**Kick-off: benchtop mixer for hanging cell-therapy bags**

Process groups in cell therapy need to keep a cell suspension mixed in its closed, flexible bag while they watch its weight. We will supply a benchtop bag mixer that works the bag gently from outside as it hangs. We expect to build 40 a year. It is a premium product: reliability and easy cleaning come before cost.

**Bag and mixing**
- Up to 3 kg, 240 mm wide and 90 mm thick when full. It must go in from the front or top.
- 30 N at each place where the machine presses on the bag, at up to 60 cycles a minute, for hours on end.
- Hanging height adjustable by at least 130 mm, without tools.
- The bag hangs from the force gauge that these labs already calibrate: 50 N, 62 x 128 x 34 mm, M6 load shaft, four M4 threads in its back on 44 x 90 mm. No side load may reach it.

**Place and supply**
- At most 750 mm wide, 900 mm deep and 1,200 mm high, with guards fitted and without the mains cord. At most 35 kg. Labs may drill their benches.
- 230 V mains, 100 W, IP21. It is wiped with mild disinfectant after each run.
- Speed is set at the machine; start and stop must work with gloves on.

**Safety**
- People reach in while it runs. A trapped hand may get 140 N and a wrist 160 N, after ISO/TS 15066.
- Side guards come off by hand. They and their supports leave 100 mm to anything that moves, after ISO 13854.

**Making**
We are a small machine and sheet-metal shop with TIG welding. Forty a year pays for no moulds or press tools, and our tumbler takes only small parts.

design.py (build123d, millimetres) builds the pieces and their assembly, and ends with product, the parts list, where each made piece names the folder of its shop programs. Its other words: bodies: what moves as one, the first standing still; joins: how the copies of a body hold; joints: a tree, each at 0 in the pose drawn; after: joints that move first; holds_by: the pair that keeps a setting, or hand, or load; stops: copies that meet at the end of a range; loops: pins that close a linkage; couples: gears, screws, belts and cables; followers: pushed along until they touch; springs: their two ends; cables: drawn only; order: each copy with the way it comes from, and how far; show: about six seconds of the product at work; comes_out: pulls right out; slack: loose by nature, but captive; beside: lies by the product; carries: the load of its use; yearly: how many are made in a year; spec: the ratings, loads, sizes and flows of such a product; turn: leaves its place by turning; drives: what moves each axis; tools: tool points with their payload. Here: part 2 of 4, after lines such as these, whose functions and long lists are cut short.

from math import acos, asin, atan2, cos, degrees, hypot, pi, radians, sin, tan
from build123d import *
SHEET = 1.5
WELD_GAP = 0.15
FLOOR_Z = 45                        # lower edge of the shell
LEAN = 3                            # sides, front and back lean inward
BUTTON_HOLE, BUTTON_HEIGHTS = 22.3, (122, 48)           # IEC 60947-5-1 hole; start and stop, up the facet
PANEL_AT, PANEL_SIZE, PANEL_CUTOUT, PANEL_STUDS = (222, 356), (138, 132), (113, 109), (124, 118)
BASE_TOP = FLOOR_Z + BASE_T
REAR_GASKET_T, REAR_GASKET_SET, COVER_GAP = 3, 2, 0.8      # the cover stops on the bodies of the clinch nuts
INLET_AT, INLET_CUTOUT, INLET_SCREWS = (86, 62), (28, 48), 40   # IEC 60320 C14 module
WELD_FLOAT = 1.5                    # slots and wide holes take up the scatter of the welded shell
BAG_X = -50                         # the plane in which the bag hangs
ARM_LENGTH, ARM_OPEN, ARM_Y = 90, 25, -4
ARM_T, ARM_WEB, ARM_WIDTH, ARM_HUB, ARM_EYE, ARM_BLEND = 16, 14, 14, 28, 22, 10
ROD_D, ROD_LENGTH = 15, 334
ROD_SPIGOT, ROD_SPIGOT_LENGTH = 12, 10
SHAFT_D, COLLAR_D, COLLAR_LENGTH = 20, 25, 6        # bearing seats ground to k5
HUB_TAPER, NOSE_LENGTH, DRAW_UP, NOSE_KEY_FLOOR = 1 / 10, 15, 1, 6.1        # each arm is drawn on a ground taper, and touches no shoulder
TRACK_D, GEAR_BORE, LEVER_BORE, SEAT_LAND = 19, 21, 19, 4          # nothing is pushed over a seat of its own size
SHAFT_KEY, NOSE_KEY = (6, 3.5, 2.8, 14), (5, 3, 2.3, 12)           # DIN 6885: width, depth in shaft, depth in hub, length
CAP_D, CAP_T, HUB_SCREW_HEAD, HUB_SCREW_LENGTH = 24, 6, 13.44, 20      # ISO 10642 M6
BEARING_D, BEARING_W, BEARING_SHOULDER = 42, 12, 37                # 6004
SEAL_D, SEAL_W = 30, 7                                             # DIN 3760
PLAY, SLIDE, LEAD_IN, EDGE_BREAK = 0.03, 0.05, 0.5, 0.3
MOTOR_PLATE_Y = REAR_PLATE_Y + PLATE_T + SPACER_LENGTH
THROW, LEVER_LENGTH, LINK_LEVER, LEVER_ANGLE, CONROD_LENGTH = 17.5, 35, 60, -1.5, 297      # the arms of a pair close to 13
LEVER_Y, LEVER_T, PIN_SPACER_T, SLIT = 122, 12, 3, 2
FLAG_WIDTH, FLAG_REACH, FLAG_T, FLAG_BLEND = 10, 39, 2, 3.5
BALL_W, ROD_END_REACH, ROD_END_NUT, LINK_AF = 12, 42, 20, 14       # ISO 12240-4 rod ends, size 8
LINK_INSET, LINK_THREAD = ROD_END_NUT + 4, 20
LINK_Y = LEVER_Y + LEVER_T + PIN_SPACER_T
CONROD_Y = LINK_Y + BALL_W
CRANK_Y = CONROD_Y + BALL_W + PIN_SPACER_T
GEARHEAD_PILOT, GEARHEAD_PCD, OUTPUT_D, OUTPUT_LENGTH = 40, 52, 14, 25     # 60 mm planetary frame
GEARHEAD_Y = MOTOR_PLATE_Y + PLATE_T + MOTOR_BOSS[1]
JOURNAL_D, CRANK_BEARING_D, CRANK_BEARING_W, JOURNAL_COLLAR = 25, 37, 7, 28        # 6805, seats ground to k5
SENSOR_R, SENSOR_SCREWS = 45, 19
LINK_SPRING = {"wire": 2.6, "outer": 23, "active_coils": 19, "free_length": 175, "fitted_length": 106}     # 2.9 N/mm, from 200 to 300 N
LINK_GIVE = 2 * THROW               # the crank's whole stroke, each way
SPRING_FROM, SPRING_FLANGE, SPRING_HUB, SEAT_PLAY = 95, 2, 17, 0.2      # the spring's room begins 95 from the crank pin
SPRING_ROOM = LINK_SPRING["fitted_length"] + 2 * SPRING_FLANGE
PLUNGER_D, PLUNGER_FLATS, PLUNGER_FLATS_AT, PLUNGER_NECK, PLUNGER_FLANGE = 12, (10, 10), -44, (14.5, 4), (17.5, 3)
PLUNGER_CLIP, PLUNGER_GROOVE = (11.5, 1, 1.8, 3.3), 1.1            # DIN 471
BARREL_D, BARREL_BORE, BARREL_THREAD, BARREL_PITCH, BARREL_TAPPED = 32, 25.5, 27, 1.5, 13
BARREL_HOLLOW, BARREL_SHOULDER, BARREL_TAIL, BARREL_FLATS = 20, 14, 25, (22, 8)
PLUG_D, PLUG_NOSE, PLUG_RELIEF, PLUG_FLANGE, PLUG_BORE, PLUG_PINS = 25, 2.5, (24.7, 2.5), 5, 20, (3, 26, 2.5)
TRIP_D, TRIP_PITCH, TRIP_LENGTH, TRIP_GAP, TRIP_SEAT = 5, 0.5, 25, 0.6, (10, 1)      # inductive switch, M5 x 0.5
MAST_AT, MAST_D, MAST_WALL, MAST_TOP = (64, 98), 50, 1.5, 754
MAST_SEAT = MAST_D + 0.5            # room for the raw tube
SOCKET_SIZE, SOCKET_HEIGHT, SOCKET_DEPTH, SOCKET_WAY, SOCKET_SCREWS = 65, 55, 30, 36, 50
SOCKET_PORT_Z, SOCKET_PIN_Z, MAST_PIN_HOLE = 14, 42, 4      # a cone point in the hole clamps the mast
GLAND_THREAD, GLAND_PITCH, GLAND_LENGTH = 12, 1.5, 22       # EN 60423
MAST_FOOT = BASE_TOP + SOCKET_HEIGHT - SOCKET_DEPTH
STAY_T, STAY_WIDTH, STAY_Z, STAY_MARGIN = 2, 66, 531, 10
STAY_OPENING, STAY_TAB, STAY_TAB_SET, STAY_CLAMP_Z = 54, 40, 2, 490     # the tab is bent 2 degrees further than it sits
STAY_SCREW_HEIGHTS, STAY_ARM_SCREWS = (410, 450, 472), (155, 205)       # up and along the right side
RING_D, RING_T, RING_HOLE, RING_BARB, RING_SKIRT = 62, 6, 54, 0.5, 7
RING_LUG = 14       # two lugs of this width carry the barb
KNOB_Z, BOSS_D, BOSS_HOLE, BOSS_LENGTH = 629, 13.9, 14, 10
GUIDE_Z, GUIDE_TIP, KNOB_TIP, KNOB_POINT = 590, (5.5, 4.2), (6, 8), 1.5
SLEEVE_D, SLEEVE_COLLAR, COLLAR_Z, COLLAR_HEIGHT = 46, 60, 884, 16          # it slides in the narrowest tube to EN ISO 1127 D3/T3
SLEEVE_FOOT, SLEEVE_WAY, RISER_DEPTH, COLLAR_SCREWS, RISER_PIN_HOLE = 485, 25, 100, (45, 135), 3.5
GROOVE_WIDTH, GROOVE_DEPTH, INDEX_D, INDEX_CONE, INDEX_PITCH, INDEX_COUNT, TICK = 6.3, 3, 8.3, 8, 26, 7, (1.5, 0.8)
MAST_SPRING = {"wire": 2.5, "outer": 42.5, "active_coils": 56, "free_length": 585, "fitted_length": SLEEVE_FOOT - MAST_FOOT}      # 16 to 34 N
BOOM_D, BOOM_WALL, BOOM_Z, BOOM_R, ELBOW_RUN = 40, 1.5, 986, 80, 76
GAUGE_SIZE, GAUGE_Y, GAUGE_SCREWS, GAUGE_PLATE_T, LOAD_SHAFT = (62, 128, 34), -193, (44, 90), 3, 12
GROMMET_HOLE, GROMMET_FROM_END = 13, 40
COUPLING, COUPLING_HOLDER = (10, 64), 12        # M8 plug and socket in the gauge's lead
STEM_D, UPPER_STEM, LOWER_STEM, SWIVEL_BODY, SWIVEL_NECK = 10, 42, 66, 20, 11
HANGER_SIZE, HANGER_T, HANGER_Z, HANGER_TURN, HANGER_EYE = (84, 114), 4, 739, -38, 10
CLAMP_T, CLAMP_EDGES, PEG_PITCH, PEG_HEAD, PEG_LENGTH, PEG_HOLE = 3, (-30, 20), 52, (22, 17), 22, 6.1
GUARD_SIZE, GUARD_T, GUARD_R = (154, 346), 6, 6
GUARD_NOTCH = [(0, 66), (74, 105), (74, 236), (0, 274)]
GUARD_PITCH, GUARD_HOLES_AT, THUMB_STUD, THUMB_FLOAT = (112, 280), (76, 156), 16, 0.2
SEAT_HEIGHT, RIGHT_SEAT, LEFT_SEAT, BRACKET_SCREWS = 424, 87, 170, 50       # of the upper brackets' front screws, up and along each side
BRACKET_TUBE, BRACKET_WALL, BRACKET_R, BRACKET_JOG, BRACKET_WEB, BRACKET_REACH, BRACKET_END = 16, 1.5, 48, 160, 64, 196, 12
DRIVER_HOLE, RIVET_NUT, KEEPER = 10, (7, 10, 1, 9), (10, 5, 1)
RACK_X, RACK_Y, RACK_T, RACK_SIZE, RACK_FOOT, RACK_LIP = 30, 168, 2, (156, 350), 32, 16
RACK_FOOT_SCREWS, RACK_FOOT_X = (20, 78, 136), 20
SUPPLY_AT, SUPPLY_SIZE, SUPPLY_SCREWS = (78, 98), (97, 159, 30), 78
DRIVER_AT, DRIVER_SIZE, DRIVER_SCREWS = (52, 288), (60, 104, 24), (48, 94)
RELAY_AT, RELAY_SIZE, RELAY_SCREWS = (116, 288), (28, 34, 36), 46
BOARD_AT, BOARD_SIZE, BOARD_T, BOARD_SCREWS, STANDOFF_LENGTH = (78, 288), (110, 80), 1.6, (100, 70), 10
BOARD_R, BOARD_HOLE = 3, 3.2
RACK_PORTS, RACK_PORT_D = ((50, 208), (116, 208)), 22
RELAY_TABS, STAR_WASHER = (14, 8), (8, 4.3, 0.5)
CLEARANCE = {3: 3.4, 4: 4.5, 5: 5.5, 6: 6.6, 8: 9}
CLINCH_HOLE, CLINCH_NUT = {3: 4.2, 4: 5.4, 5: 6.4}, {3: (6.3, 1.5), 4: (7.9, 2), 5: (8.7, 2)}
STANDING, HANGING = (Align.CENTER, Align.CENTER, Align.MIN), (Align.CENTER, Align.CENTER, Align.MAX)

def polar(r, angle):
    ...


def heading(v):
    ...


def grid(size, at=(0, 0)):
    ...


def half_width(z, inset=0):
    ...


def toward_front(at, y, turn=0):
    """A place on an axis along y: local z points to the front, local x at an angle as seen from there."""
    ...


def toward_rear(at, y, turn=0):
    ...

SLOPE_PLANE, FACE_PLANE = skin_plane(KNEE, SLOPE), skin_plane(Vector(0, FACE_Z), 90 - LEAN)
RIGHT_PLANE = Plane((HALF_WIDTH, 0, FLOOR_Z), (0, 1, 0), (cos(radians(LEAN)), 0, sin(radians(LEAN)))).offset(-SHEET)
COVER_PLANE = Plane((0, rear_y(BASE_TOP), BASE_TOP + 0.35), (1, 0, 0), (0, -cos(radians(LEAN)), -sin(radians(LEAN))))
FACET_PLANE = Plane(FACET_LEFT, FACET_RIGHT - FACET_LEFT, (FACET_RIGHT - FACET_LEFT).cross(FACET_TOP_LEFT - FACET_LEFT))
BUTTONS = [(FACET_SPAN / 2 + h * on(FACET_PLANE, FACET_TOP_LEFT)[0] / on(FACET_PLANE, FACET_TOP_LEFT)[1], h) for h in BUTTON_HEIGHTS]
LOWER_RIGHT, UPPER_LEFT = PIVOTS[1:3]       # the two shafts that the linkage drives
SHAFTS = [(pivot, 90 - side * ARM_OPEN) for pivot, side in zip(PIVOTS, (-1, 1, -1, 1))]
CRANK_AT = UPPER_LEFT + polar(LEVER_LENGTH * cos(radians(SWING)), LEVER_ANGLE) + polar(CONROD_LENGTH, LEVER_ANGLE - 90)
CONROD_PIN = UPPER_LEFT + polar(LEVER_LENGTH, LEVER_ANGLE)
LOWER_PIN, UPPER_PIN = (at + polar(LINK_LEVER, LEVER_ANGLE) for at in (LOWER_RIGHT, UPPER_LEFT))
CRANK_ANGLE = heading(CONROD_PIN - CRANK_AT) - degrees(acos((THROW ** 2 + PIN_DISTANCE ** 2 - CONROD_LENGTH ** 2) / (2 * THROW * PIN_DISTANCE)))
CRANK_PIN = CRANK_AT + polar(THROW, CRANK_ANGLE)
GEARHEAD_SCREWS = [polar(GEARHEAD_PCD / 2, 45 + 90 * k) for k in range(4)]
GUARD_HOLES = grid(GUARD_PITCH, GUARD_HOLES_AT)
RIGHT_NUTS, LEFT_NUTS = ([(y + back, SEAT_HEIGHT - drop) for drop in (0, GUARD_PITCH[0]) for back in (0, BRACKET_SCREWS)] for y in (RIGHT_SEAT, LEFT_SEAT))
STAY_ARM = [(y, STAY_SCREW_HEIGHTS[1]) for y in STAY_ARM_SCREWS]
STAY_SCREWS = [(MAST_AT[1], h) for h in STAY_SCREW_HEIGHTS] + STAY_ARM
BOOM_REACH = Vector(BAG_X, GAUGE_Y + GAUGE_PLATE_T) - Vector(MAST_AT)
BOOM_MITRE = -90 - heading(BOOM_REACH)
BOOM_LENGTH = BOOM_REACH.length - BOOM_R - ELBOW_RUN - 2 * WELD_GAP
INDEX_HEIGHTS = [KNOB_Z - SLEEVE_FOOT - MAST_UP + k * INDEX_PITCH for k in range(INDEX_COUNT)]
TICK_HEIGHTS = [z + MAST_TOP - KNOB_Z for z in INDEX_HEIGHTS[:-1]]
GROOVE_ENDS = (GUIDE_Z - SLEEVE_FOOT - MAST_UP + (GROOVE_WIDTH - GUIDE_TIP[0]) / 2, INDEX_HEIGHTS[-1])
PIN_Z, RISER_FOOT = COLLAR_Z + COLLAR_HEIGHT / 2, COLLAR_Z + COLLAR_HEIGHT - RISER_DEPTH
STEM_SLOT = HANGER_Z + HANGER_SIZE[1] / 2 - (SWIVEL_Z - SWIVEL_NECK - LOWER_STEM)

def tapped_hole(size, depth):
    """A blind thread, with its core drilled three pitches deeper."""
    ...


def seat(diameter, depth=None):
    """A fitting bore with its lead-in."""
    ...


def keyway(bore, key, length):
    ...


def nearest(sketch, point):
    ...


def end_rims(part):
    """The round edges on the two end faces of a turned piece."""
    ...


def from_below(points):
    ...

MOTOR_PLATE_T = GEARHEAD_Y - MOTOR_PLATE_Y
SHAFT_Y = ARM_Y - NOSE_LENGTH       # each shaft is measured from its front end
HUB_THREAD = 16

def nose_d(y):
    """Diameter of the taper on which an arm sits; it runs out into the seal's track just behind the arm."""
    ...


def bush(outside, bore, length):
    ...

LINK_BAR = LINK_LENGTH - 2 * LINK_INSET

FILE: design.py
def make_parallel_link():
    with BuildPart() as bar:
        with BuildSketch():
            RegularPolygon(LINK_AF / 2, 6, major_radius=False)
        extrude(amount=LINK_BAR / 2, both=True)
        with Locations(Rot(0, 0, 0), Rot(180, 0, 0)), Locations((0, 0, LINK_BAR / 2)):
            tapped_hole(8, LINK_THREAD)
    return bar.part


# The connecting rod is a plunger in a barrel. One preloaded spring lies between two seats, which both of them hold, so it gives to a push and to a pull.
# Plunger, barrel and plug have their origin on the lower seat's face.
PLUNGER_FOOT, SEAT_LENGTH, BARREL_TOP = LINK_INSET - SPRING_FROM, (SPRING_ROOM - LINK_GIVE) / 2, CONROD_LENGTH - LINK_INSET - SPRING_FROM
PLUNGER_COLLAR_T = PLUNGER_NECK[1] + PLUNGER_FLANGE[1]
HOLLOW_TOP, PLUG_FOOT = SPRING_ROOM + PLUNGER_COLLAR_T + LINK_GIVE + 1, -BARREL_TAPPED - PLUG_FLANGE
TRIP_AT = Pos(BARREL_D / 2 - TRIP_SEAT[1], 0, SPRING_ROOM + PLUNGER_COLLAR_T - PLUNGER_FLANGE[1] / 2) * Rot(0, 90, 0)
PLUG_PIN_HOLES = from_below([(side * PLUG_PINS[1] / 2, 0, PLUG_FOOT) for side in (-1, 1)])


def spanner_flats(flats, start):
    with Locations([Rot(0, 0, turn) * Pos(flats[0] / 2, 0, start) for turn in (0, 180)]):
        Box(flats[0], flats[0], flats[1], align=(Align.MIN, Align.CENTER, Align.MIN), mode=Mode.SUBTRACT)


def make_connecting_rod():
    """The plunger. Its circlip pushes the lower seat, and its collar pulls the upper one."""
    with BuildPart() as plunger:
        with Locations((0, 0, PLUNGER_FOOT)):
            Cylinder((PLUNGER_D - SLIDE) / 2, SPRING_ROOM - PLUNGER_FOOT, align=STANDING)
        chamfer(end_rims(plunger), LEAD_IN)
        with BuildSketch(Plane.XZ), Locations((PLUNGER_CLIP[0] / 2, -PLUNGER_CLIP[1])):
            Rectangle(1, PLUNGER_GROOVE, align=Align.MIN)
        revolve(axis=Axis.Z, mode=Mode.SUBTRACT)
        with Locations(from_below([(0, 0, PLUNGER_FOOT)])):
            tapped_hole(8, LINK_THREAD)
        with Locations((0, 0, SPRING_ROOM)):
            tapped_hole(6, HUB_THREAD)
        spanner_flats(PLUNGER_FLATS, PLUNGER_FLATS_AT)
    return plunger.part


def make_plunger_collar():
    """Its flange stands before the overload switch while the spring is at rest."""
    with BuildPart() as collar:
        Cylinder(PLUNGER_NECK[0] / 2, PLUNGER_NECK[1], align=STANDING)
        with Locations((0, 0, PLUNGER_COLLAR_T)):
            Cylinder(PLUNGER_FLANGE[0] / 2, PLUNGER_FLANGE[1], align=HANGING)
            CounterSinkHole(CLEARANCE[6] / 2, HUB_SCREW_HEAD / 2, counter_sink_angle=90)
    return collar.part


def barrel_outline():
    body, tail, shoulder = BARREL_D / 2, BARREL_TAIL / 2, SPRING_ROOM + BARREL_SHOULDER
    return [(tail - LEAD_IN, BARREL_TOP), (tail, BARREL_TOP - LEAD_IN), (tail, shoulder + body - tail), (body, shoulder), (body, LEAD_IN - BARREL_TAPPED), (body - LEAD_IN, -BARREL_TAPPED)]


def make_spring_barrel():
    with BuildPart() as barrel:
        with BuildSketch(Plane.XZ):
            Polygon((0, BARREL_TOP), *barrel_outline(), (0, -BARREL_TAPPED))
        revolve(axis=Axis.Z)
        with Locations(from_below([(0, 0, -BARREL_TAPPED)])):
            Hole(BARREL_THREAD / 2, BARREL_TAPPED)
            Hole(BARREL_BORE / 2, BARREL_TAPPED + SPRING_ROOM)
            Hole(BARREL_HOLLOW / 2, BARREL_TAPPED + HOLLOW_TOP)
            Hole(8 / 2)
        spanner_flats(BARREL_FLATS, BARREL_TOP - BARREL_FLATS[1])
        with Locations(TRIP_AT):
            Cylinder(TRIP_SEAT[0] / 2, TRIP_SEAT[1], align=STANDING, mode=Mode.SUBTRACT)
            Hole(TRIP_D / 2, BARREL_D / 4)
    return barrel.part


def plug_outline():
    body, crest, relief = PLUG_D / 2, BARREL_THREAD / 2, PLUG_RELIEF[1] - BARREL_TAPPED
    return [(body, 0), (body, 1 - PLUG_NOSE), (crest, -PLUG_NOSE), (crest, relief), (PLUG_RELIEF[0] / 2, relief), (PLUG_RELIEF[0] / 2, -BARREL_TAPPED),
            (BARREL_D / 2, -BARREL_TAPPED), (BARREL_D / 2, PLUG_FOOT + LEAD_IN), (BARREL_D / 2 - LEAD_IN, PLUG_FOOT)]


def make_barrel_plug():
    """A pin spanner screws it home against the preloaded spring; the plunger and its circlip pass through it."""
    with BuildPart() as plug:
        with BuildSketch(Plane.XZ):
            Polygon((PLUG_BORE / 2, 0), *plug_outline(), (PLUG_BORE / 2, PLUG_FOOT))
        revolve(axis=Axis.Z)
        with Locations(PLUG_PIN_HOLES):
            Hole(PLUG_PINS[0] / 2, PLUG_PINS[2])
    return plug.part


def spring_seat_outline():
    flange, hub = (BARREL_BORE - SEAT_PLAY) / 2, SPRING_HUB / 2
    return [(hub - LEAD_IN, SEAT_LENGTH), (hub, SEAT_LENGTH - LEAD_IN), (hub, SPRING_FLANGE), (flange - 0.3, SPRING_FLANGE), (flange, SPRING_FLANGE - 0.3), (flange, 0)]


def make_spring_seat():
    """The hubs of the two seats meet before the spring goes solid."""
    with BuildPart() as ring:
        with BuildSketch(Plane.XZ):
            Polygon((PLUNGER_D / 2, 0), (PLUNGER_D / 2, SEAT_LENGTH - LEAD_IN), (PLUNGER_D / 2 + LEAD_IN, SEAT_LENGTH), *spring_seat_outline())
        revolve(axis=Axis.Z)
    return ring.part


def coil(spring):
    return bush(spring["outer"], spring["outer"] - 2 * spring["wire"], spring["fitted_length"])


def make_link_spring():
    """It is meant to rest at its preload in all mixing, with only 5% in hand, and to stroke only in a jam; whether it rests is to be tested. It is preset and shot-peened to bear the full stroke, from 692 to 1043 MPa, 100,000 times."""
    return coil(LINK_SPRING)


# ================================================================ arms and rods
ROD_SEAT = Pos(ARM_LENGTH, 0, ARM_T)


def arm_outline():
    with BuildSketch() as outline:
        Circle(ARM_HUB / 2)
        with Locations((ARM_LENGTH, 0)):
            Circle(ARM_EYE / 2)
        Rectangle(ARM_LENGTH, ARM_WIDTH, align=(Align.MIN, Align.CENTER))
        fillet([v for v in outline.vertices() if abs(abs(v.Y) - ARM_WIDTH / 2) < 0.01], ARM_BLEND)
    return outline.sketch


HUB_BORE, HUB_KEYWAY = (nose_d(ARM_Y), nose_d(ARM_Y - ARM_T)), 2 * (NOSE_KEY_FLOOR + NOSE_KEY[1])      # the keyway is that of a plain bore of this size


def make_arm():
    """At 8 N m the hub screw draws it on its taper with 6.5 kN. That gives 48 MPa all round; mixing takes off 5 of them, and 140 N at the rod's tip 45: the joint stays shut."""
    with BuildPart() as arm:
        extrude(arm_outline(), ARM_WEB)
        Cylinder(ARM_HUB / 2, ARM_T, align=STANDING)
        with Locations((ARM_LENGTH, 0)):
            Cylinder(ARM_EYE / 2, ARM_T, align=STANDING)
        Cone(HUB_BORE[0] / 2, HUB_BORE[1] / 2, ARM_T, align=STANDING, mode=Mode.SUBTRACT)
        keyway(HUB_KEYWAY, NOSE_KEY, ARM_T)
        with Locations(ROD_SEAT):
            Cylinder(ARM_EYE / 2 + 3, 6, align=STANDING, mode=Mode.SUBTRACT)
            Hole(ROD_SPIGOT / 2, ROD_SPIGOT_LENGTH + 0.5)
            Cone(ROD_SPIGOT / 2, ROD_SPIGOT / 2 + LEAD_IN, LEAD_IN, align=HANGING, mode=Mode.SUBTRACT)
    return arm.part


def rod_root():
    """Radius and length of each step of a rod's root, from the end of its spigot."""
    spigot = (ROD_SPIGOT - PLAY) / 2
    return [(spigot - LEAD_IN, -ROD_SPIGOT_LENGTH), (spigot, LEAD_IN - ROD_SPIGOT_LENGTH), (spigot, 0), (ROD_D / 2, 0)]


def make_rod():
    """A 3 mm fillet all round, on the arm's 3.5 mm ledge, is stronger than the bar (480 against 331 mm3): a pinch of 140 N at the tip stresses it to 100 MPa."""
    with BuildPart() as rod:
        with BuildSketch(Plane.XZ):
            with BuildLine():
                shank = Polyline((0, ROD_LENGTH), (0, -ROD_SPIGOT_LENGTH), *rod_root(), (ROD_D / 2, ROD_LENGTH - ROD_D / 2))
                RadiusArc(shank @ 1, shank @ 0, -ROD_D / 2)
            make_face()
        revolve(axis=Axis.Z)
    return rod.part


def make_hub_cap():
    with BuildPart() as cap:
        Cylinder(CAP_D / 2, CAP_T, align=STANDING)
        chamfer(cap.edges().sort_by(Axis.Z)[-1], 1)
        with Locations((0, 0, CAP_T)):
            CounterSinkHole(CLEARANCE[6] / 2, HUB_SCREW_HEAD / 2, counter_sink_angle=90)
    return cap.part


# ================================================================ mast
def radial(z, radius, turn):
    """A place on a round or square post, looking outward."""
    return Rot(0, 0, turn) * Pos(radius, 0, z) * Rot(0, 90, 0)


def make_mast_socket():
    with BuildPart() as socket:
        with BuildSketch():
            RectangleRounded(SOCKET_SIZE, SOCKET_SIZE, 5)
        extrude(amount=SOCKET_HEIGHT)
        with Locations((0, 0, SOCKET_HEIGHT)):
            seat(MAST_SEAT, SOCKET_DEPTH)
            Hole(SOCKET_WAY / 2)
        with Locations(from_below(grid((SOCKET_SCREWS, SOCKET_SCREWS)))):
            tapped_hole(6, 15)
        with Locations(radial(SOCKET_PORT_Z, SOCKET_SIZE / 2, 90)):
            Hole(GLAND_THREAD / 2, SOCKET_SIZE / 2)
        with Locations(radial(SOCKET_PIN_Z, SOCKET_SIZE / 2, 90)):
            Hole(6 / 2, SOCKET_SIZE / 2)
    return socket.part


def make_mast():
    with BuildPart() as mast:
        add(bush(MAST_D, MAST_D - 2 * MAST_WALL, MAST_TOP - MAST_FOOT))
        chamfer(mast.edges().group_by(Axis.Z)[-1], EDGE_BREAK)      # by hand, when it is polished
        with Locations([radial(z - MAST_FOOT, MAST_D / 2, 90) for z in (KNOB_Z, GUIDE_Z)]):
            Hole(BOSS_HOLE / 2, 10)
        with Locations(radial(BASE_TOP + SOCKET_PIN_Z - MAST_FOOT, MAST_D / 2, 90)):
            Hole(MAST_PIN_HOLE / 2, 10)
    return mast.part


def make_mast_spring():
    """It stands in the mast and carries the boom's weight, so that the boom stays where it is when the knob is loosened."""
    return coil(MAST_SPRING)


STAY_TAB_Y = MAST_AT[1] + STAY_WIDTH / 2 + STAY_T       # the tab's face toward the mast
STAY_CLAMP = Pos(MAST_AT[0], STAY_TAB_Y, STAY_CLAMP_Z) * Rot(90, 0, 0)


def make_mast_stay():
    """Its tab is a spring: with a screw run home in it, it presses the mast into a vee under the top with 100 N. It leads the boom's moment into the right side."""
    foot, tip = FLOOR_Z + STAY_SCREW_HEIGHTS[0] - STAY_MARGIN, MAST_AT[0] - STAY_WIDTH / 2
    outer, inner = (half_width(STAY_Z, SHEET), STAY_Z), (half_width(STAY_Z - STAY_T, SHEET + STAY_T), STAY_Z - STAY_T)
    heel, tab_end = Vector(half_width(foot, SHEET), foot), STAY_CLAMP_Z - STAY_MARGIN
    with BuildPart() as stay:
        with BuildSketch(Plane.XZ.offset(-MAST_AT[1])) as section:
            Polygon(heel, outer, (tip, STAY_Z), (tip, STAY_Z - STAY_T), inner, heel - polar(STAY_T, LEAN))
            fillet(nearest(section, inner), STAY_T)
            fillet(nearest(section, outer), 2 * STAY_T)
        extrude(amount=STAY_WIDTH / 2, both=True)
        with BuildSketch(RIGHT_PLANE):
            SlotCenterPoint(*STAY_ARM, 2 * STAY_MARGIN)
        extrude(amount=-STAY_T)
        inner, outer = (STAY_TAB_Y, STAY_Z - STAY_T), (STAY_TAB_Y + STAY_T, STAY_Z)
        with BuildSketch(Plane.YZ.offset(MAST_AT[0])) as tab:
            Polygon((MAST_AT[1], STAY_Z - STAY_T), inner, (STAY_TAB_Y, tab_end), (STAY_TAB_Y + STAY_T, tab_end), outer, (MAST_AT[1], STAY_Z))
            fillet(nearest(tab, inner), STAY_T)
            fillet(nearest(tab, outer), 2 * STAY_T)
        extrude(amount=STAY_TAB / 2, both=True)
        with Locations([RIGHT_PLANE.location * Pos(at) for at in STAY_SCREWS] + [STAY_CLAMP]):
            Hole(CLINCH_HOLE[5] / 2, STAY_T)
        with Locations(RIGHT_PLANE.location * Pos(RIGHT_NUTS[0])):
            Hole(CLINCH_NUT[5][0] / 2 + WELD_FLOAT, STAY_T)
        with BuildSketch(Plane.XY.offset(STAY_Z)), Locations(MAST_AT):
            Circle(STAY_OPENING / 2)
            with Locations((0, MAST_D / 2 / sin(radians(45)))):
                Rectangle(2 * MAST_D, 2 * MAST_D, rotation=45, mode=Mode.INTERSECT)
        extrude(amount=-STAY_T, mode=Mode.SUBTRACT)
    return stay.part


def make_knob_boss():
    return bush(BOSS_D, 8, BOSS_LENGTH)


def ring_outline():
    """Radius and height of the mast ring's outside, from the barb that snaps under the top to its flange."""
    neck, under = RING_HOLE / 2 - 0.2, -SHEET - 0.2
    return [(neck - 0.6, -RING_SKIRT), (RING_HOLE / 2 + RING_BARB, under - 0.5), (RING_HOLE / 2 + RING_BARB, under), (neck, under), (neck, 0),
            (RING_D / 2, 0), (RING_D / 2, RING_T - 2), (RING_D / 2 - 2, RING_T)]


def make_mast_ring():
    """The ring springs oval as its two lugs pass the hole in the top; the mast then keeps them out."""
    with BuildPart() as ring:
        with BuildSketch(Plane.XZ):
            Polygon((MAST_SEAT / 2, -RING_SKIRT), *ring_outline(), (MAST_SEAT / 2 + LEAD_IN, RING_T), (MAST_SEAT / 2, RING_T - LEAD_IN))
        revolve(axis=Axis.Z)
        with Locations([Rot(0, 0, turn) * Pos(RING_LUG / 2, 0, 0) for turn in (0, 180)]):
            Box(RING_D, RING_D, RING_SKIRT, align=(Align.MIN, Align.CENTER, Align.MAX), mode=Mode.SUBTRACT)
    return ring.part


SLEEVE_BORE = BOOM_D + 0.75     # room for the raw, bent tube
COLLAR_HOLES = [radial(PIN_Z - SLEEVE_FOOT, SLEEVE_COLLAR / 2, turn) for turn in COLLAR_SCREWS]


def sleeve_outline():
    under, top = COLLAR_Z - SLEEVE_FOOT, COLLAR_Z - SLEEVE_FOOT + COLLAR_HEIGHT
    return [(SLEEVE_D / 2 - 1, 0), (SLEEVE_D / 2, 2), (SLEEVE_D / 2, under), (SLEEVE_COLLAR / 2 - 1, under), (SLEEVE_COLLAR / 2, under + 1),
            (SLEEVE_COLLAR / 2, top - 3), (SLEEVE_COLLAR / 2 - 3, top)]


def make_mast_sleeve():
    """The knob's point finds one of seven cone seats, which the ticks mark, and presses the sleeve against the mast's wall.
    The guide screw stays in the groove: it keeps the boom over the rods and ends the upward travel."""
    with BuildPart() as sleeve:
        with BuildSketch(Plane.XZ):
            Polygon((SLEEVE_WAY / 2, 0), *sleeve_outline(), (SLEEVE_WAY / 2, sleeve_outline()[-1][1]))
        revolve(axis=Axis.Z)
        with Locations((0, 0, sleeve_outline()[-1][1])):
            seat(SLEEVE_BORE, RISER_DEPTH)
        with BuildSketch(Plane.XZ.offset(GROOVE_DEPTH - SLEEVE_D / 2)), Locations((0, sum(GROOVE_ENDS) / 2)):
            SlotCenterToCenter(GROOVE_ENDS[1] - GROOVE_ENDS[0], GROOVE_WIDTH, rotation=90)
        extrude(amount=-GROOVE_DEPTH, mode=Mode.SUBTRACT)
        with Locations([radial(z, SLEEVE_D / 2, 90) for z in INDEX_HEIGHTS]):
            Hole(INDEX_D / 2, GROOVE_DEPTH)
            with Locations((0, 0, -GROOVE_DEPTH)):
                Cone(0, INDEX_CONE / 2, INDEX_CONE / 2, align=HANGING, mode=Mode.SUBTRACT)
        with Locations([radial(z, SLEEVE_D / 2, 90) for z in TICK_HEIGHTS]):
            Box(TICK[0], SLEEVE_D, TICK[1], align=HANGING, mode=Mode.SUBTRACT)
        with Locations(COLLAR_HOLES):
            Hole(5 / 2, COLLAR_HEIGHT)
    return sleeve.part


RISER_LEG = BOOM_Z - BOOM_R - RISER_FOOT
RISER_HOLES = [radial(PIN_Z - RISER_FOOT, BOOM_D / 2, turn - heading(BOOM_REACH)) for turn in COLLAR_SCREWS]


def make_riser():
    """It stands on the floor of the sleeve's socket; the cone points of two set screws clamp and pin it."""
    with BuildPart() as riser:
        with BuildLine(Plane.XZ) as path:
            FilletPolyline((0, 0), (0, RISER_LEG + BOOM_R), (BOOM_R + ELBOW_RUN, RISER_LEG + BOOM_R), radius=BOOM_R)
        with BuildSketch():
            Circle(BOOM_D / 2)
            Circle(BOOM_D / 2 - BOOM_WALL, mode=Mode.SUBTRACT)
        sweep(path=path.line)
        with Locations(RISER_HOLES):
            Hole(RISER_PIN_HOLE / 2, 10)
    return riser.part


def make_boom():
    """Butt-welded to the riser, and mitred so that the gauge faces the front."""
    with BuildPart() as boom:
        with BuildSketch(Plane.YZ):
            Circle(BOOM_D / 2)
            Circle(BOOM_D / 2 - BOOM_WALL, mode=Mode.SUBTRACT)
        extrude(amount=BOOM_LENGTH + BOOM_D)
        split(bisect_by=Plane((BOOM_LENGTH, 0, 0), z_dir=-polar(1, BOOM_MITRE)))
        with Locations((BOOM_LENGTH - GROMMET_FROM_END, 0, -BOOM_D / 2)):
            Hole(GROMMET_HOLE / 2, 10)
    return boom.part


def make_gauge_plate():
    with BuildPart() as plate:
        with BuildSketch():
            RectangleRounded(GAUGE_SIZE[0], GAUGE_SIZE[1] - 8, 5)
        extrude(amount=GAUGE_PLATE_T)
        with Locations(grid(GAUGE_SCREWS)):
            Hole(CLEARANCE[4] / 2)
    return plate.part


# ================================================================ hanger and guards
STEM_THREAD, STEM_STUD, STEM_RELIEF = 10, 9, (4.4, 2)


def upper_stem_outline():
    stud, relief = -UPPER_STEM - STEM_STUD, -UPPER_STEM - STEM_RELIEF[1]
    return [(2.2, stud), (3, stud + 0.8), (3, relief), (STEM_RELIEF[0] / 2, relief), (STEM_RELIEF[0] / 2, -UPPER_STEM), (STEM_D / 2, -UPPER_STEM), (STEM_D / 2, 0)]


def make_upper_stem():
    with BuildPart() as stem:
        with BuildSketch(Plane.XZ):
            Polygon((0, -UPPER_STEM - STEM_STUD), *upper_stem_outline(), (0, 0))
        revolve(axis=Axis.Z)
        tapped_hole(6, STEM_THREAD)
    return stem.part


def make_lower_stem():
    with BuildPart() as stem:
        Cylinder(STEM_D / 2, LOWER_STEM, align=HANGING)
        tapped_hole(6, STEM_THREAD)
    return stem.part


def hanger_outline():
    """An oval of four arcs."""
    half, tall, end = HANGER_SIZE[0] / 2, HANGER_SIZE[1] / 2, 22
    flank = (half ** 2 + (tall - end) ** 2 - end ** 2) / (2 * (half - end))
    joint = Vector(0, tall - end) + Vector(flank - half, tall - end).normalized() * end
    with BuildSketch() as outline:
        with BuildLine():
            ThreePointArc((joint.X, -joint.Y), (half, 0), joint)
            ThreePointArc(joint, (0, tall), (-joint.X, joint.Y))
            ThreePointArc((-joint.X, joint.Y), (-half, 0), -joint)
            ThreePointArc(-joint, (0, -tall), (joint.X, -joint.Y))
        make_face()
    return outline.sketch


def make_hanger_plate():
    with BuildPart() as plate:
        with BuildSketch():
            add(hanger_outline())
            with Locations((0, HANGER_SIZE[1] / 2 - STEM_SLOT - WELD_GAP)):
                Rectangle(STEM_D + 2 * WELD_GAP, 2 * STEM_SLOT, align=(Align.CENTER, Align.MIN), mode=Mode.SUBTRACT)
        extrude(amount=HANGER_T)
        with Locations((0, 1.3 * HANGER_EYE - HANGER_SIZE[1] / 2)):
            Hole(HANGER_EYE / 2)
        with GridLocations(PEG_PITCH, 0, 2, 1):
            Hole(PEG_HOLE / 2)
    return plate.part


def make_clamp_plate():
    """Two knurled nuts press it on the top seam of the bag."""
    with BuildPart() as plate:
        with BuildSketch() as outline:
            add(hanger_outline())
            with Locations((0, CLAMP_EDGES[0])):
                Rectangle(2 * HANGER_SIZE[0], CLAMP_EDGES[1] - CLAMP_EDGES[0], align=(Align.CENTER, Align.MIN), mode=Mode.INTERSECT)
            fillet(outline.vertices(), 3)
        extrude(amount=CLAMP_T)
        with GridLocations(PEG_PITCH, 0, 2, 1):
            Hole(CLEARANCE[6] / 2)
    return plate.part


def peg_outline():
    head = PEG_HEAD[0] / 2
    return [(head - 2, -PEG_HEAD[1]), (head, 2 - PEG_HEAD[1]), (head, 0), (3, 0), (3, PEG_LENGTH - 0.8), (2.2, PEG_LENGTH)]


def make_hanger_peg():
    """Its head is welded to the hanger plate, and balances the clamp plate and the nut."""
    with BuildPart() as peg:
        with BuildSketch(Plane.XZ):
            Polygon((0, -PEG_HEAD[1]), *peg_outline(), (0, PEG_LENGTH))
        revolve(axis=Axis.Z)
    return peg.part


def make_guard_panel():
    """It stands lengthwise beside the rods on two brackets, with its notch down."""
    with BuildPart() as guard:
        with BuildSketch() as outline:
            Polygon((0, 0), (GUARD_SIZE[0], 0), GUARD_SIZE, (0, GUARD_SIZE[1]), *reversed(GUARD_NOTCH))
            fillet(outline.vertices(), GUARD_R)
        extrude(amount=GUARD_T / 2, both=True)
        with Locations(GUARD_HOLES):
            Hole((5 + WELD_FLOAT) / 2)
    return guard.part


GUARD_SPACER = (12, 5, 3)


def make_guard_spacer():
    """Locked on the thumb screw, it keeps the screw in the panel and its force off the acrylic."""
    return bush(*GUARD_SPACER)


BRACKET_HEEL, BRACKET_TIP = -BRACKET_SCREWS - BRACKET_END, BRACKET_REACH + GUARD_PITCH[1] + BRACKET_END
BRACKET_FEET = [Pos(-back, 0, BRACKET_TUBE / 2) for back in (0, BRACKET_SCREWS)]
BRACKET_NUTS = [Pos(BRACKET_REACH + on_leg, 0, BRACKET_JOG + BRACKET_TUBE / 2) for on_leg in (0, GUARD_PITCH[1])]
BRACKET_ENDS = [Pos(BRACKET_HEEL, 0, 0) * Rot(0, -90, 0), Pos(BRACKET_TIP, 0, BRACKET_JOG) * Rot(0, 90, 0)]


def make_guard_bracket():
    """A square tube with a jog. Its foot is screwed to a side of the housing, x to the front; two thumb screws go into the nuts of its leg."""
    with BuildPart() as bracket:
        with BuildLine(Plane.XZ) as path:
            FilletPolyline((BRACKET_HEEL, 0), (BRACKET_WEB, 0), (BRACKET_WEB, BRACKET_JOG), (BRACKET_TIP, BRACKET_JOG), radius=BRACKET_R)
        with BuildSketch(Plane.YZ.offset(BRACKET_HEEL)):
            RectangleRounded(BRACKET_TUBE, BRACKET_TUBE, 2 * BRACKET_WALL)
            offset(amount=-BRACKET_WALL, mode=Mode.SUBTRACT)
        sweep(path=path.line)
        with Locations(BRACKET_FEET):
            CounterBoreHole(CLEARANCE[5] / 2, DRIVER_HOLE / 2, BRACKET_TUBE / 2, BRACKET_TUBE)
        with Locations(BRACKET_NUTS):
            Hole(RIVET_NUT[0] / 2, BRACKET_TUBE / 2)
    return bracket.part


# ================================================================ electrics
RACK_PLANE = Plane((RACK_X, RACK_Y, BASE_TOP), (0, 1, 0), (1, 0, 0))
RACK_LIP_FROM = 24
SUPPLY_HOLES = [(SUPPLY_AT[0], SUPPLY_AT[1] + side * SUPPLY_SCREWS / 2) for side in (-1, 1)]

RACK_NUTS = grid(DRIVER_SCREWS, DRIVER_AT) + [(RELAY_AT[0], RELAY_AT[1] + side * RELAY_SCREWS / 2) for side in (-1, 1)]


def angle_section(leg, start):
    """A right-angle fold with one leg along +y, and the other along +x to start."""
    with BuildSketch() as section:
        Polygon((0, 0), (start, 0), (start, RACK_T), (RACK_T, RACK_T), (RACK_T, leg), (0, leg))
        fillet(nearest(section, (RACK_T, RACK_T)), RACK_T)
        fillet(nearest(section, (0, 0)), 2 * RACK_T)
    return section.sketch


def make_electronics_plate():
    with BuildPart() as plate:
        extrude(Plane.YZ * angle_section(RACK_FOOT, RACK_SIZE[1]), RACK_SIZE[0])
        lip = Plane((-3 * RACK_T, RACK_SIZE[1], 0), (1, 0, 0), (0, -1, 0))
        extrude(lip * angle_section(RACK_LIP, 3 * RACK_T), RACK_SIZE[1] - RACK_LIP_FROM)
        for places, diameter in ((SUPPLY_HOLES, CLEARANCE[3]), (RACK_NUTS + grid(BOARD_SCREWS, BOARD_AT), CLINCH_HOLE[3]), (RACK_PORTS, RACK_PORT_D)):
            with Locations(places):
                Hole(diameter / 2, RACK_T)
        with Locations([Pos(x, 0, RACK_FOOT_X) * Rot(90, 0, 0) for x in RACK_FOOT_SCREWS]):
            Hole(CLINCH_HOLE[5] / 2, RACK_T)
    return plate.part


def make_controller_board():
    with BuildPart() as board:
        with BuildSketch():
            RectangleRounded(*BOARD_SIZE, BOARD_R)
        extrude(amount=BOARD_T)
        with Locations(grid(BOARD_SCREWS)):
            Hole(BOARD_HOLE / 2)
    return board.part


# ================================================================ standard parts
def hex_socket(across, top, depth):
    with BuildSketch(Plane.XY.offset(top)) as key:
        RegularPolygon(across / 2, 6, major_radius=False)
    return extrude(key.sketch, -depth, mode=Mode.SUBTRACT)


def make_cap_screw(size, length):  # ISO 4762
    head, key = {3: (5.5, 2.5), 4: (7, 3), 5: (8.5, 4), 6: (10, 5), 8: (13, 6)}[size]
    with BuildPart() as screw:
        Cylinder(head / 2, size, align=STANDING)
        Cylinder(size / 2, length, align=HANGING)
        chamfer(end_rims(screw), size / 10)
        hex_socket(key, size, 0.55 * size)
    return screw.part


def make_button_screw(size, length):  # ISO 7380
    head, height, key = {3: (5.7, 1.65, 2), 4: (7.6, 2.2, 2.5), 5: (9.5, 2.75, 3), 6: (10.5, 3.3, 4)}[size]
    with BuildPart() as screw:
        with BuildSketch(Plane.XZ):
            with BuildLine():
                rim = Polyline((0.2 * head, height), (0, height), (0, -length), (0.4 * size, -length), (size / 2, size / 10 - length), (size / 2, 0), (head / 2, 0), (head / 2, 0.15 * height))
                RadiusArc(rim @ 1, rim @ 0, -0.6 * head)
            make_face()
        revolve(axis=Axis.Z)
        hex_socket(key, height, 0.6 * height)
    return screw.part


def make_hub_screw():  # ISO 10642 M6
    with BuildPart() as screw:
        with BuildSketch(Plane.XZ):
            Polygon((0, -HUB_SCREW_LENGTH), (2.4, -HUB_SCREW_LENGTH), (3, 0.6 - HUB_SCREW_LENGTH), (3, 3 - HUB_SCREW_HEAD / 2), (HUB_SCREW_HEAD / 2, 0), (0, 0))
        revolve(axis=Axis.Z)
        hex_socket(4, 0, 2.5)
    return screw.part


CONE_POINT, SET_SCREW_LENGTH, GUIDE_LENGTH = {5: 1.25, 6: 1.5}, 10, 12


def make_cone_screw(size):  # ISO 4027
    with BuildPart() as screw:
        Cylinder(size / 2, SET_SCREW_LENGTH, align=HANGING)
        chamfer(screw.edges().sort_by(Axis.Z)[0], (size - CONE_POINT[size]) / 2)
        hex_socket(size / 2, 0, 0.6 * size)
    return screw.part


def make_guide_screw():  # ISO 4028 M8
    with BuildPart() as screw:
        Cylinder(8 / 2, GUIDE_LENGTH - GUIDE_TIP[1], align=HANGING)
        Cylinder(GUIDE_TIP[0] / 2, GUIDE_LENGTH, align=HANGING)
        hex_socket(4, 0, 5)
    return screw.part


def make_nut(size, across, height):
    with BuildPart() as nut:
        with BuildSketch():
            RegularPolygon(across / 2, 6, major_radius=False)
        extrude(amount=height)
        Hole(size / 2)
    return nut.part


def make_clinch_nut(size):
    body, height = CLINCH_NUT[size]
    with BuildPart() as nut:
        Cylinder(body / 2, height, align=STANDING)
        Cylinder(CLINCH_HOLE[size] / 2, 0.9, align=HANGING)
        Hole(size / 2)
    return nut.part


BLIND_NUT, BLIND_THREAD = (7.8, 10), 8


def make_blind_nut():  # its closed end keeps drips out of the housing
    with BuildPart() as nut:
        add(make_clinch_nut(5))
        Cylinder(BLIND_NUT[0] / 2, BLIND_NUT[1], align=STANDING)
        Hole(5 / 2, BLIND_THREAD)
    return nut.part


def make_rivet_nut():  # as set
    hole, flange, flange_t, length = RIVET_NUT
    with BuildPart() as nut:
        Cylinder(flange / 2, flange_t, align=STANDING)
        Cylinder(hole / 2, length, align=HANGING)
        Hole(5 / 2)
    return nut.part


def make_tube_plug():  # its ribs are left out
    bore = BRACKET_TUBE - 2 * BRACKET_WALL + PLUG_GRIP
    with BuildPart() as plug:
        with BuildSketch():
            RectangleRounded(BRACKET_TUBE, BRACKET_TUBE, 2 * BRACKET_WALL)
        extrude(amount=2)
        chamfer(plug.edges().group_by(Axis.Z)[-1], 1)
        with BuildSketch():
            RectangleRounded(bore, bore, BRACKET_WALL)
        extrude(amount=-6)
    return plug.part


def make_gland():
    with BuildPart() as gland:
        with BuildSketch():
            RegularPolygon(15 / 2, 6, major_radius=False)
        extrude(amount=3.5)
        with BuildSketch(Plane.XZ):
            Polygon((0, -8), (GLAND_THREAD / 2, -8), (GLAND_THREAD / 2, 5.5), (8.4, 5.5), (8.4, 16), (GLAND_THREAD / 2, GLAND_LENGTH), (0, GLAND_LENGTH))
        revolve(axis=Axis.Z)
        Hole(4.2 / 2)
    return gland.part


def make_pin(diameter, length):
    with BuildPart() as pin:
        Cylinder(diameter / 2, length, align=STANDING)
        chamfer(pin.edges().sort_by(Axis.Z)[-1], 0.4)
    return pin.part


LUG_REACH = 14


def make_earth_lug():
    with BuildPart() as lug:
        Cylinder(4.5, 0.8, align=STANDING)
        Box(9, 3.6, 0.8, align=(Align.MIN, Align.CENTER, Align.MIN))
        with Locations((LUG_REACH, 0, 1.8)):
            Cylinder(1.8, 6, rotation=(0, 90, 0), align=HANGING)
        Hole(4.3 / 2)
    return lug.part


def make_knurled_nut():  # DIN 466 M6
    with BuildPart() as nut:
        Cylinder(6, 7.8, align=STANDING)
        with Locations((0, 0, 7.8)):
            Cylinder(12, 6, align=STANDING)
        Hole(3)
    return nut.part


def make_key(key):  # DIN 6885 A
    with BuildPart() as part:
        with BuildSketch(Plane.YZ):
            SlotOverall(key[3], key[0], rotation=90)
        extrude(amount=key[0])
    return part.part


def make_race(outside, bore, width):  # a ring of a sealed stainless ball bearing; balls and seals are left out
    with BuildPart() as ring:
        add(bush(outside, bore, width))
        chamfer([rim for rim in end_rims(ring) if round(2 * rim.radius, 1) in (SHAFT_D, BEARING_D, JOURNAL_D, CRANK_BEARING_D)], 0.3)
    return ring.part


def make_circlip(groove, thickness, rim, lug):  # DIN 471
    with BuildPart() as clip:
        with BuildSketch():
            with Locations((-0.4, 0)):
                Circle(groove / 2 + rim - 0.4)
            with Locations((groove / 2 + lug, 0)):
                RectangleRounded(lug + 1.5, 2.8 * lug, 0.4 * lug, align=(Align.MAX, Align.CENTER))
            Circle(groove / 2, mode=Mode.SUBTRACT)
            Rectangle(groove, 0.6 * lug, align=(Align.MIN, Align.CENTER), mode=Mode.SUBTRACT)
            with Locations((groove / 2 + 0.45 * lug, 0)), GridLocations(0, 1.7 * lug, 1, 2):
                Circle(0.23 * lug, mode=Mode.SUBTRACT)
        extrude(amount=thickness)
    return clip.part


def make_lip_seal():  # DIN 3760 AS; its smooth back, at z = 0, faces the bag, and the dust lip closes it to the shaft
    shaft, rim = TRACK_D / 2, SEAL_D / 2
    with BuildPart() as seal:
        with BuildSketch(Plane.XZ):
            Polygon((shaft, 0), (rim, 0), (rim, SEAL_W), (rim - 1.5, SEAL_W), (rim - 1.5, 2), (shaft + 2.3, 2), (shaft + 2, SEAL_W - 1), (shaft + 0.6, SEAL_W - 1),
                    (shaft - 0.2, SEAL_W - 2.5), (shaft + 1, 1.5), (shaft, 0.5))
        revolve(axis=Axis.Z)
    return seal.part


def make_rod_end():
    with BuildPart() as end:
        Cylinder(12, 9)
        with Locations(Rot(0, 90, 0)):
            Cylinder(4, ROD_END_REACH, align=STANDING)
        Sphere(8, mode=Mode.SUBTRACT)
    return end.part


def make_rod_end_ball():
    with BuildPart() as ball:
        Sphere(7.95)
        Box(20, 20, BALL_W, mode=Mode.INTERSECT)
        Hole(4)
    return ball.part


def make_grommet(hole, bore, wall):
    with BuildPart() as grommet:
        Cylinder(hole / 2 + 1.5, wall + 6)
        Cylinder(hole / 2 + 2, wall, mode=Mode.SUBTRACT)
        Cylinder(hole / 2, wall)
        Hole(bore / 2)
    return grommet.part


def make_boom_grommet():  # its slit, the ribs that grip the lead and the barbs inside the tube are left out
    with BuildPart() as grommet:
        Cylinder(GROMMET_HOLE / 2 + 2, BOOM_D, align=HANGING)
        Cylinder(BOOM_D / 2 + 1.5, 30, rotation=(0, 90, 0), mode=Mode.INTERSECT)
        Cylinder(BOOM_D / 2, 30, rotation=(0, 90, 0), mode=Mode.SUBTRACT)
        with Locations((0, 0, 5 - BOOM_D / 2)):
            Cylinder(GROMMET_HOLE / 2, 5.5, align=HANGING)
        Hole(4.2 / 2)
    return grommet.part


CLIP_REACH = 24


def make_cable_clip():
    with BuildPart() as clip:
        Box(12, 20, 2, align=STANDING)
        Box(6, 4, CLIP_REACH, align=STANDING)
        with Locations((0, 0, CLIP_REACH)):
            Box(6, 21, 14)
            Box(6, 18, 11, mode=Mode.SUBTRACT)
    return clip.part


# ================================================================ bought units
GEARHEAD_LENGTH, MOTOR_LENGTH = 62, 70
MOTOR_SOCKET_Z = -GEARHEAD_LENGTH - MOTOR_LENGTH + 16


def make_gearmotor():
    with BuildPart() as case:
        Cylinder(GEARHEAD_PILOT / 2, 3, align=STANDING)
        Cylinder(30, GEARHEAD_LENGTH, align=HANGING)
        with BuildSketch(Plane.XY.offset(10 - GEARHEAD_LENGTH)):
            RectangleRounded(60, 60, 7)
        extrude(amount=-MOTOR_LENGTH - 10)
        with Locations((0, 30, MOTOR_SOCKET_Z)):
            Box(36, 10, 16, align=(Align.CENTER, Align.MIN, Align.CENTER))
        with Locations((0, 0, 3)):
            Hole(8.55, 23)
        with Locations(GEARHEAD_SCREWS):
            Hole(5 / 2, 12)
    return case.part


def make_gearmotor_shaft():
    with BuildPart() as shaft:
        with Locations((0, 0, 4)):
            Cylinder(8.5, 23.95, align=HANGING)
        Cylinder((OUTPUT_D - PLAY) / 2, OUTPUT_LENGTH, align=STANDING)
        chamfer(shaft.edges().sort_by(Axis.Z)[-1], LEAD_IN)
        with Locations((OUTPUT_D / 2 - NOSE_KEY[1], 0, OUTPUT_LENGTH - NOSE_KEY[3] / 2 - 1)):
            add(make_key(NOSE_KEY))
    return shaft.part


def make_park_sensor():
    """A slotted light barrier; the flag passes between its tines."""
    slot = MOTOR_PLATE_Y - CRANK_Y - FLAG_T / 2
    with BuildPart() as sensor:
        Box(26, 8, 3, align=STANDING)
        with Locations((0, -4, 0)):
            Box(8, 17, slot + 6.5, align=(Align.CENTER, Align.MIN, Align.MIN))
        with Locations((0, 4, slot)):
            Box(8, 10, 5, align=(Align.CENTER, Align.MIN, Align.CENTER), mode=Mode.SUBTRACT)
        with Locations((0, -4, 6)):
            Box(8, 5, 6, align=(Align.CENTER, Align.MAX, Align.CENTER))
        with GridLocations(SENSOR_SCREWS, 0, 2, 1):
            Hole(CLEARANCE[3] / 2)
    return sensor.part


def make_overload_switch():
    """It looks along -z from z = 0; the lead leaves its other end."""
    with BuildPart() as switch:
        Cylinder(TRIP_D / 2, TRIP_LENGTH, align=STANDING)
        chamfer(end_rims(switch), 0.3)
    return switch.part


def make_supply():
    with BuildPart() as supply:
        Box(*SUPPLY_SIZE, align=STANDING)
        with Locations((0, SUPPLY_SIZE[1] / 2, 16)):
            Box(72, 14, 16, align=(Align.CENTER, Align.MAX, Align.MIN), mode=Mode.SUBTRACT)
        with Locations((0, SUPPLY_SIZE[1] / 2 - 7, 16)), GridLocations(9.5, 0, 8, 1):
            Box(1.2, 12, 7, align=STANDING)
        with Locations((0, -8, SUPPLY_SIZE[2])), GridLocations(9, 42, 9, 3):
            Box(3, 34, 2, mode=Mode.SUBTRACT)
        with GridLocations(0, SUPPLY_SCREWS, 1, 2):
            Hole(3 / 2, 5)
    return supply.part


def make_driver():
    with BuildPart() as driver:
        Box(*DRIVER_SIZE[:2], 2, align=STANDING)
        Box(DRIVER_SIZE[0], DRIVER_SIZE[1] - 22, DRIVER_SIZE[2], align=STANDING)
        with Locations((0, 0, 14)), GridLocations(0, DRIVER_SIZE[1] - 22, 1, 2):
            Box(38, 12, 10)
        with Locations(grid(DRIVER_SCREWS)):
            Hole(CLEARANCE[3] / 2)
    return driver.part


def make_relay():
    with BuildPart() as relay:
        Box(14, RELAY_SCREWS + 8, 2, align=STANDING)
        Box(*RELAY_SIZE, align=STANDING)
        with Locations((0, 0, RELAY_SIZE[2])), GridLocations(*RELAY_TABS, 2, 4):
            Box(4.8, 0.8, 7, align=STANDING)
        with GridLocations(0, RELAY_SCREWS, 1, 2):
            Hole(CLEARANCE[3] / 2)
    return relay.part


INLET_DEPTH, INLET_PINS_Y, PLUG_GRIP = 26, -11, 0.05


def make_inlet():
    """z points into the housing."""
    with BuildPart() as inlet:
        with BuildSketch():
            RectangleRounded(INLET_CUTOUT[0] + 4, INLET_CUTOUT[1] + 6, 3)
            SlotOverall(INLET_SCREWS + 9, 14)
        extrude(amount=-3)
        with BuildSketch():
            RectangleRounded(INLET_CUTOUT[0] - 0.4, INLET_CUTOUT[1] - 0.4, 1.5)
        extrude(amount=INLET_DEPTH)
        with Locations((0, INLET_PINS_Y, -3)):
            Box(24, 16.5, 18, align=STANDING, mode=Mode.SUBTRACT)
        with Locations((0, 16, -3)):
            Box(19, 12, 4, align=HANGING)       # rocker
        with Locations((0, 3.5, -3)):
            Box(22, 8, 1, align=HANGING)        # fuse drawer
        with Locations((0, 12, INLET_DEPTH)), GridLocations(9, 0, 3, 1):
            Box(0.8, 6.3, 8, align=STANDING)
        with GridLocations(INLET_SCREWS, 0, 2, 1):
            Hole(CLEARANCE[3] / 2)
    return inlet.part


def make_cord_plug():  # IEC 60320 C13
    with BuildPart() as plug:
        Box(24 + PLUG_GRIP, 16.5, 18, align=STANDING)
        with BuildSketch():
            RectangleRounded(26, 19, 4)
        extrude(amount=-30, taper=4)
        with Locations((0, 0, -30)):
            Cone(4.5, 6, 20, align=HANGING)
    return plug.part


PANEL_T, PANEL_DEPTH, SCREEN = 8, 32, (92, 73)


def make_touch_panel():
    with BuildPart() as panel:
        with BuildSketch():
            RectangleRounded(*PANEL_SIZE, 4)
        extrude(amount=PANEL_T)
        chamfer(panel.edges().group_by(Axis.Z)[-1], 1.5)
        with Locations((0, 0, PANEL_T)):
            Box(*SCREEN, 1, align=HANGING, mode=Mode.SUBTRACT)
        with BuildSketch():
            RectangleRounded(PANEL_CUTOUT[0] - 1, PANEL_CUTOUT[1] - 1, 3)
        extrude(amount=-PANEL_DEPTH)
        with Locations(grid(PANEL_STUDS)):
            Cylinder(4 / 2, 10, align=HANGING)
        with Locations((30, 30, -PANEL_DEPTH)):
            Box(22, 10, 6, align=HANGING)       # socket
    return panel.part


def make_pane(width, height):
    with BuildPart() as pane:
        Box(width, height, 1, align=STANDING)
    return pane.part


LEGEND_T, BUTTON_DEPTH, BUTTON_STROKE = 1.5, 34, 2.5


def make_button_body():
    with BuildPart() as body:
        Cylinder(29 / 2, 7, align=STANDING)
        chamfer(body.edges().sort_by(Axis.Z)[-1], 1)
        Cylinder(22 / 2, 14, align=HANGING)
        Cylinder(19 / 2, BUTTON_DEPTH - 6, align=HANGING)
        Box(12, 7, BUTTON_DEPTH, align=HANGING)     # socket
        with Locations((0, 0, 7)):
            Hole(25 / 2, 6)
    return body.part


def make_button_cap():
    with BuildPart() as cap:
        Cylinder(24.8 / 2, 6.5, align=STANDING)
        fillet(cap.edges().sort_by(Axis.Z)[-1], 1.5)
    return cap.part


def make_legend_plate():
    with BuildPart() as plate:
        with BuildSketch(), Locations((0, 10)):
            RectangleRounded(30, 52, 3)
        extrude(amount=LEGEND_T)
        Hole(BUTTON_HOLE / 2)
    return plate.part


KEYPAD, KEYPAD_Y, DISPLAY, DISPLAY_Y, GAUGE_PLUG_Y = (54, 104), 7, (46, 46), 27, -35


def make_gauge():
    with BuildPart() as gauge:
        with BuildSketch():
            RectangleRounded(*GAUGE_SIZE[:2], 6)
        extrude(amount=GAUGE_SIZE[2])
        fillet(gauge.edges().group_by(Axis.Z)[-1], 2.5)
        with BuildSketch(Plane.XY.offset(GAUGE_SIZE[2])), Locations((0, KEYPAD_Y)):
            RectangleRounded(*KEYPAD, 4)
        extrude(amount=-0.6, mode=Mode.SUBTRACT)
        with Locations(Pos(0, -GAUGE_SIZE[1] / 2, LOAD_SHAFT) * Rot(90, 0, 0)):
            Cylinder(9 / 2, 3, align=STANDING)
            Cylinder(6 / 2, 11, align=STANDING)     # load shaft, M6
        with Locations(Pos(-GAUGE_SIZE[0] / 2, GAUGE_PLUG_Y, LOAD_SHAFT) * Rot(0, -90, 0)):
            Box(5, 8, 6, align=HANGING, mode=Mode.SUBTRACT)
        with Locations(grid(GAUGE_SCREWS)):
            Hole(4 / 2, 8)
    return gauge.part


def make_gauge_keypad():
    with BuildPart() as keypad:
        with BuildSketch():
            with Locations((0, KEYPAD_Y)):
                RectangleRounded(*KEYPAD, 4)
            with Locations((0, DISPLAY_Y)):
                Rectangle(*DISPLAY, mode=Mode.SUBTRACT)
        extrude(amount=1)
        with Locations([(0, -20), *grid((32, 26), (0, -20))]):
            Cylinder(6.5, 2, align=STANDING)
    return keypad.part


def make_gauge_plug():
    with BuildPart() as plug:
        Box(5, 8 + PLUG_GRIP, 6, align=HANGING)
        Cone(5, 3.5, 12, align=STANDING)
    return plug.part


def make_lead_coupling():
    with BuildPart() as coupling:
        Cylinder(COUPLING[0] / 2, COUPLING[1])
        chamfer(end_rims(coupling), 2)
    return coupling.part


def make_swivel():
    with BuildPart() as cup:
        Cylinder(9, SWIVEL_BODY - 10, align=STANDING)
        Cylinder(9, 4, align=HANGING)
        with BuildSketch():
            RegularPolygon(6, 6, major_radius=False)
        extrude(amount=SWIVEL_BODY)
        Sphere(6.05, mode=Mode.SUBTRACT)
        with Locations((0, 0, SWIVEL_BODY)):
            Hole(6 / 2, 11)
    return cup.part


def make_swivel_ball():
    with BuildPart() as ball:
        Sphere(6)
        Cylinder(2.8, SWIVEL_NECK, align=HANGING)
        with BuildSketch(Plane.XY.offset(-SWIVEL_NECK)):
            RegularPolygon(5, 6, major_radius=False)
        extrude(amount=3)
        Cylinder(6 / 2, SWIVEL_NECK + 8, align=HANGING)
    return ball.part


KNOB_STUD = 20


def make_star_knob():
    with BuildPart() as knob:
        with BuildSketch(Plane.XY.offset(8)) as star:
            Circle(20)
            with PolarLocations(22, 7):
                Circle(6, mode=Mode.SUBTRACT)
            fillet(star.vertices(), 2)
        extrude(amount=11)
        Cylinder(9, 8, align=STANDING)
        Cylinder(8 / 2, KNOB_STUD - KNOB_TIP[1], align=HANGING)
        Cylinder(KNOB_TIP[0] / 2, KNOB_STUD, align=HANGING)
        chamfer(knob.edges().sort_by(Axis.Z)[0], (KNOB_TIP[0] - KNOB_POINT) / 2)
    return knob.part


def make_thumb_screw():
    with BuildPart() as screw:
        with BuildSketch(Plane.XY.offset(10)):
            Circle(8)
            with PolarLocations(8.3, 16):
                Circle(0.9, mode=Mode.SUBTRACT)
        extrude(amount=9)
        Cylinder(5.5, 10, align=STANDING)
        Cylinder(5 / 2, THUMB_STUD, align=HANGING)
    return screw.part


PAD_HEIGHT, FOOT_HEIGHT = 22, 62


def make_foot():
    with BuildPart() as foot:
        Cone(13, 9, 6, align=STANDING)
        Cylinder(8 / 2, FOOT_HEIGHT - PAD_HEIGHT, align=STANDING)
    return foot.part


def make_foot_pad():
    with BuildPart() as pad:
        Cone(11, 12.5, PAD_HEIGHT, align=STANDING)
    return pad.part


# ================================================================ where the groups stand
FLIP = Rot(180, 0, 0)
REAR_FRAME_PLACE = COVER_PLANE.offset(SHEET + REAR_GASKET_SET).location
COVER, FACE, FACET, RACK = COVER_PLANE.location, FACE_PLANE.location, FACET_PLANE.location, RACK_PLANE.location
PANEL = RIGHT_PLANE.location * Pos(*PANEL_AT, SHEET)
INLET = REAR_FRAME_PLACE * Pos(INLET_AT)
BUTTON_PLACES = [FACET * Pos(*at, SHEET + LEGEND_T) for at in BUTTONS]
SHAFT_PLACES = [toward_rear(at, SHAFT_Y, turn) for at, turn in SHAFTS]
ARM_PLACES = [toward_front(at, ARM_Y, turn) for at, turn in SHAFTS]
ROD_PLACES = [arm * ROD_SEAT for arm in ARM_PLACES]
LEVER_PLACES = [toward_front(LOWER_RIGHT, LEVER_Y + LEVER_T, LEVER_ANGLE), toward_rear(UPPER_LEFT, LEVER_Y, LEVER_ANGLE)]
CRANK, CRANKSHAFT = toward_front(CRANK_AT, CRANK_Y + LEVER_T, CRANK_ANGLE), toward_rear(CRANK_AT, CRANK_Y, CRANK_ANGLE)
MOTOR = toward_front(CRANK_AT, GEARHEAD_Y)
SENSOR = MOTOR * Pos(SENSOR_R, 0, MOTOR_PLATE_T) * Rot(0, 0, 90)
ROD_ENDS = [toward_front(at, y + BALL_W / 2, heading(to - at)) for at, to, y in (
    (CRANK_PIN, CONROD_PIN, CONROD_Y), (CONROD_PIN, CRANK_PIN, CONROD_Y), (LOWER_PIN, UPPER_PIN, LINK_Y), (UPPER_PIN, LOWER_PIN, LINK_Y))]
SPRING_LINK = ROD_ENDS[0] * Pos(SPRING_FROM, 0, 0) * Rot(0, 90, 0)
TRIP = SPRING_LINK * TRIP_AT * Pos(0, 0, PLUNGER_FLANGE[0] / 2 + TRIP_GAP + TRIP_SEAT[1] - BARREL_D / 2)
MAST = Pos(*MAST_AT, 0)
BOOM = MAST * Rot(0, 0, heading(BOOM_REACH)) * Pos(BOOM_R + ELBOW_RUN + WELD_GAP, 0, BOOM_Z)
KNOB = MAST * radial(KNOB_Z, SLEEVE_D / 2 - GROOVE_DEPTH - (INDEX_CONE - KNOB_POINT) / 2 + KNOB_STUD, 90)
GUIDE = MAST * radial(GUIDE_Z, SLEEVE_D / 2 - GROOVE_DEPTH + 0.5 + GUIDE_LENGTH, 90)
GLAND = MAST * radial(BASE_TOP + SOCKET_PORT_Z, SOCKET_SIZE / 2, 90)
MAST_SCREW = MAST * radial(BASE_TOP + SOCKET_PIN_Z, (MAST_D - MAST_PIN_HOLE + CONE_POINT[6]) / 2 + SET_SCREW_LENGTH, 90)
COLLAR_SCREW_PLACES = [MAST * radial(PIN_Z, (BOOM_D - RISER_PIN_HOLE + CONE_POINT[5]) / 2 + SET_SCREW_LENGTH, turn) for turn in COLLAR_SCREWS]
GAUGE = toward_front(Vector(BAG_X, BOOM_Z), GAUGE_Y)
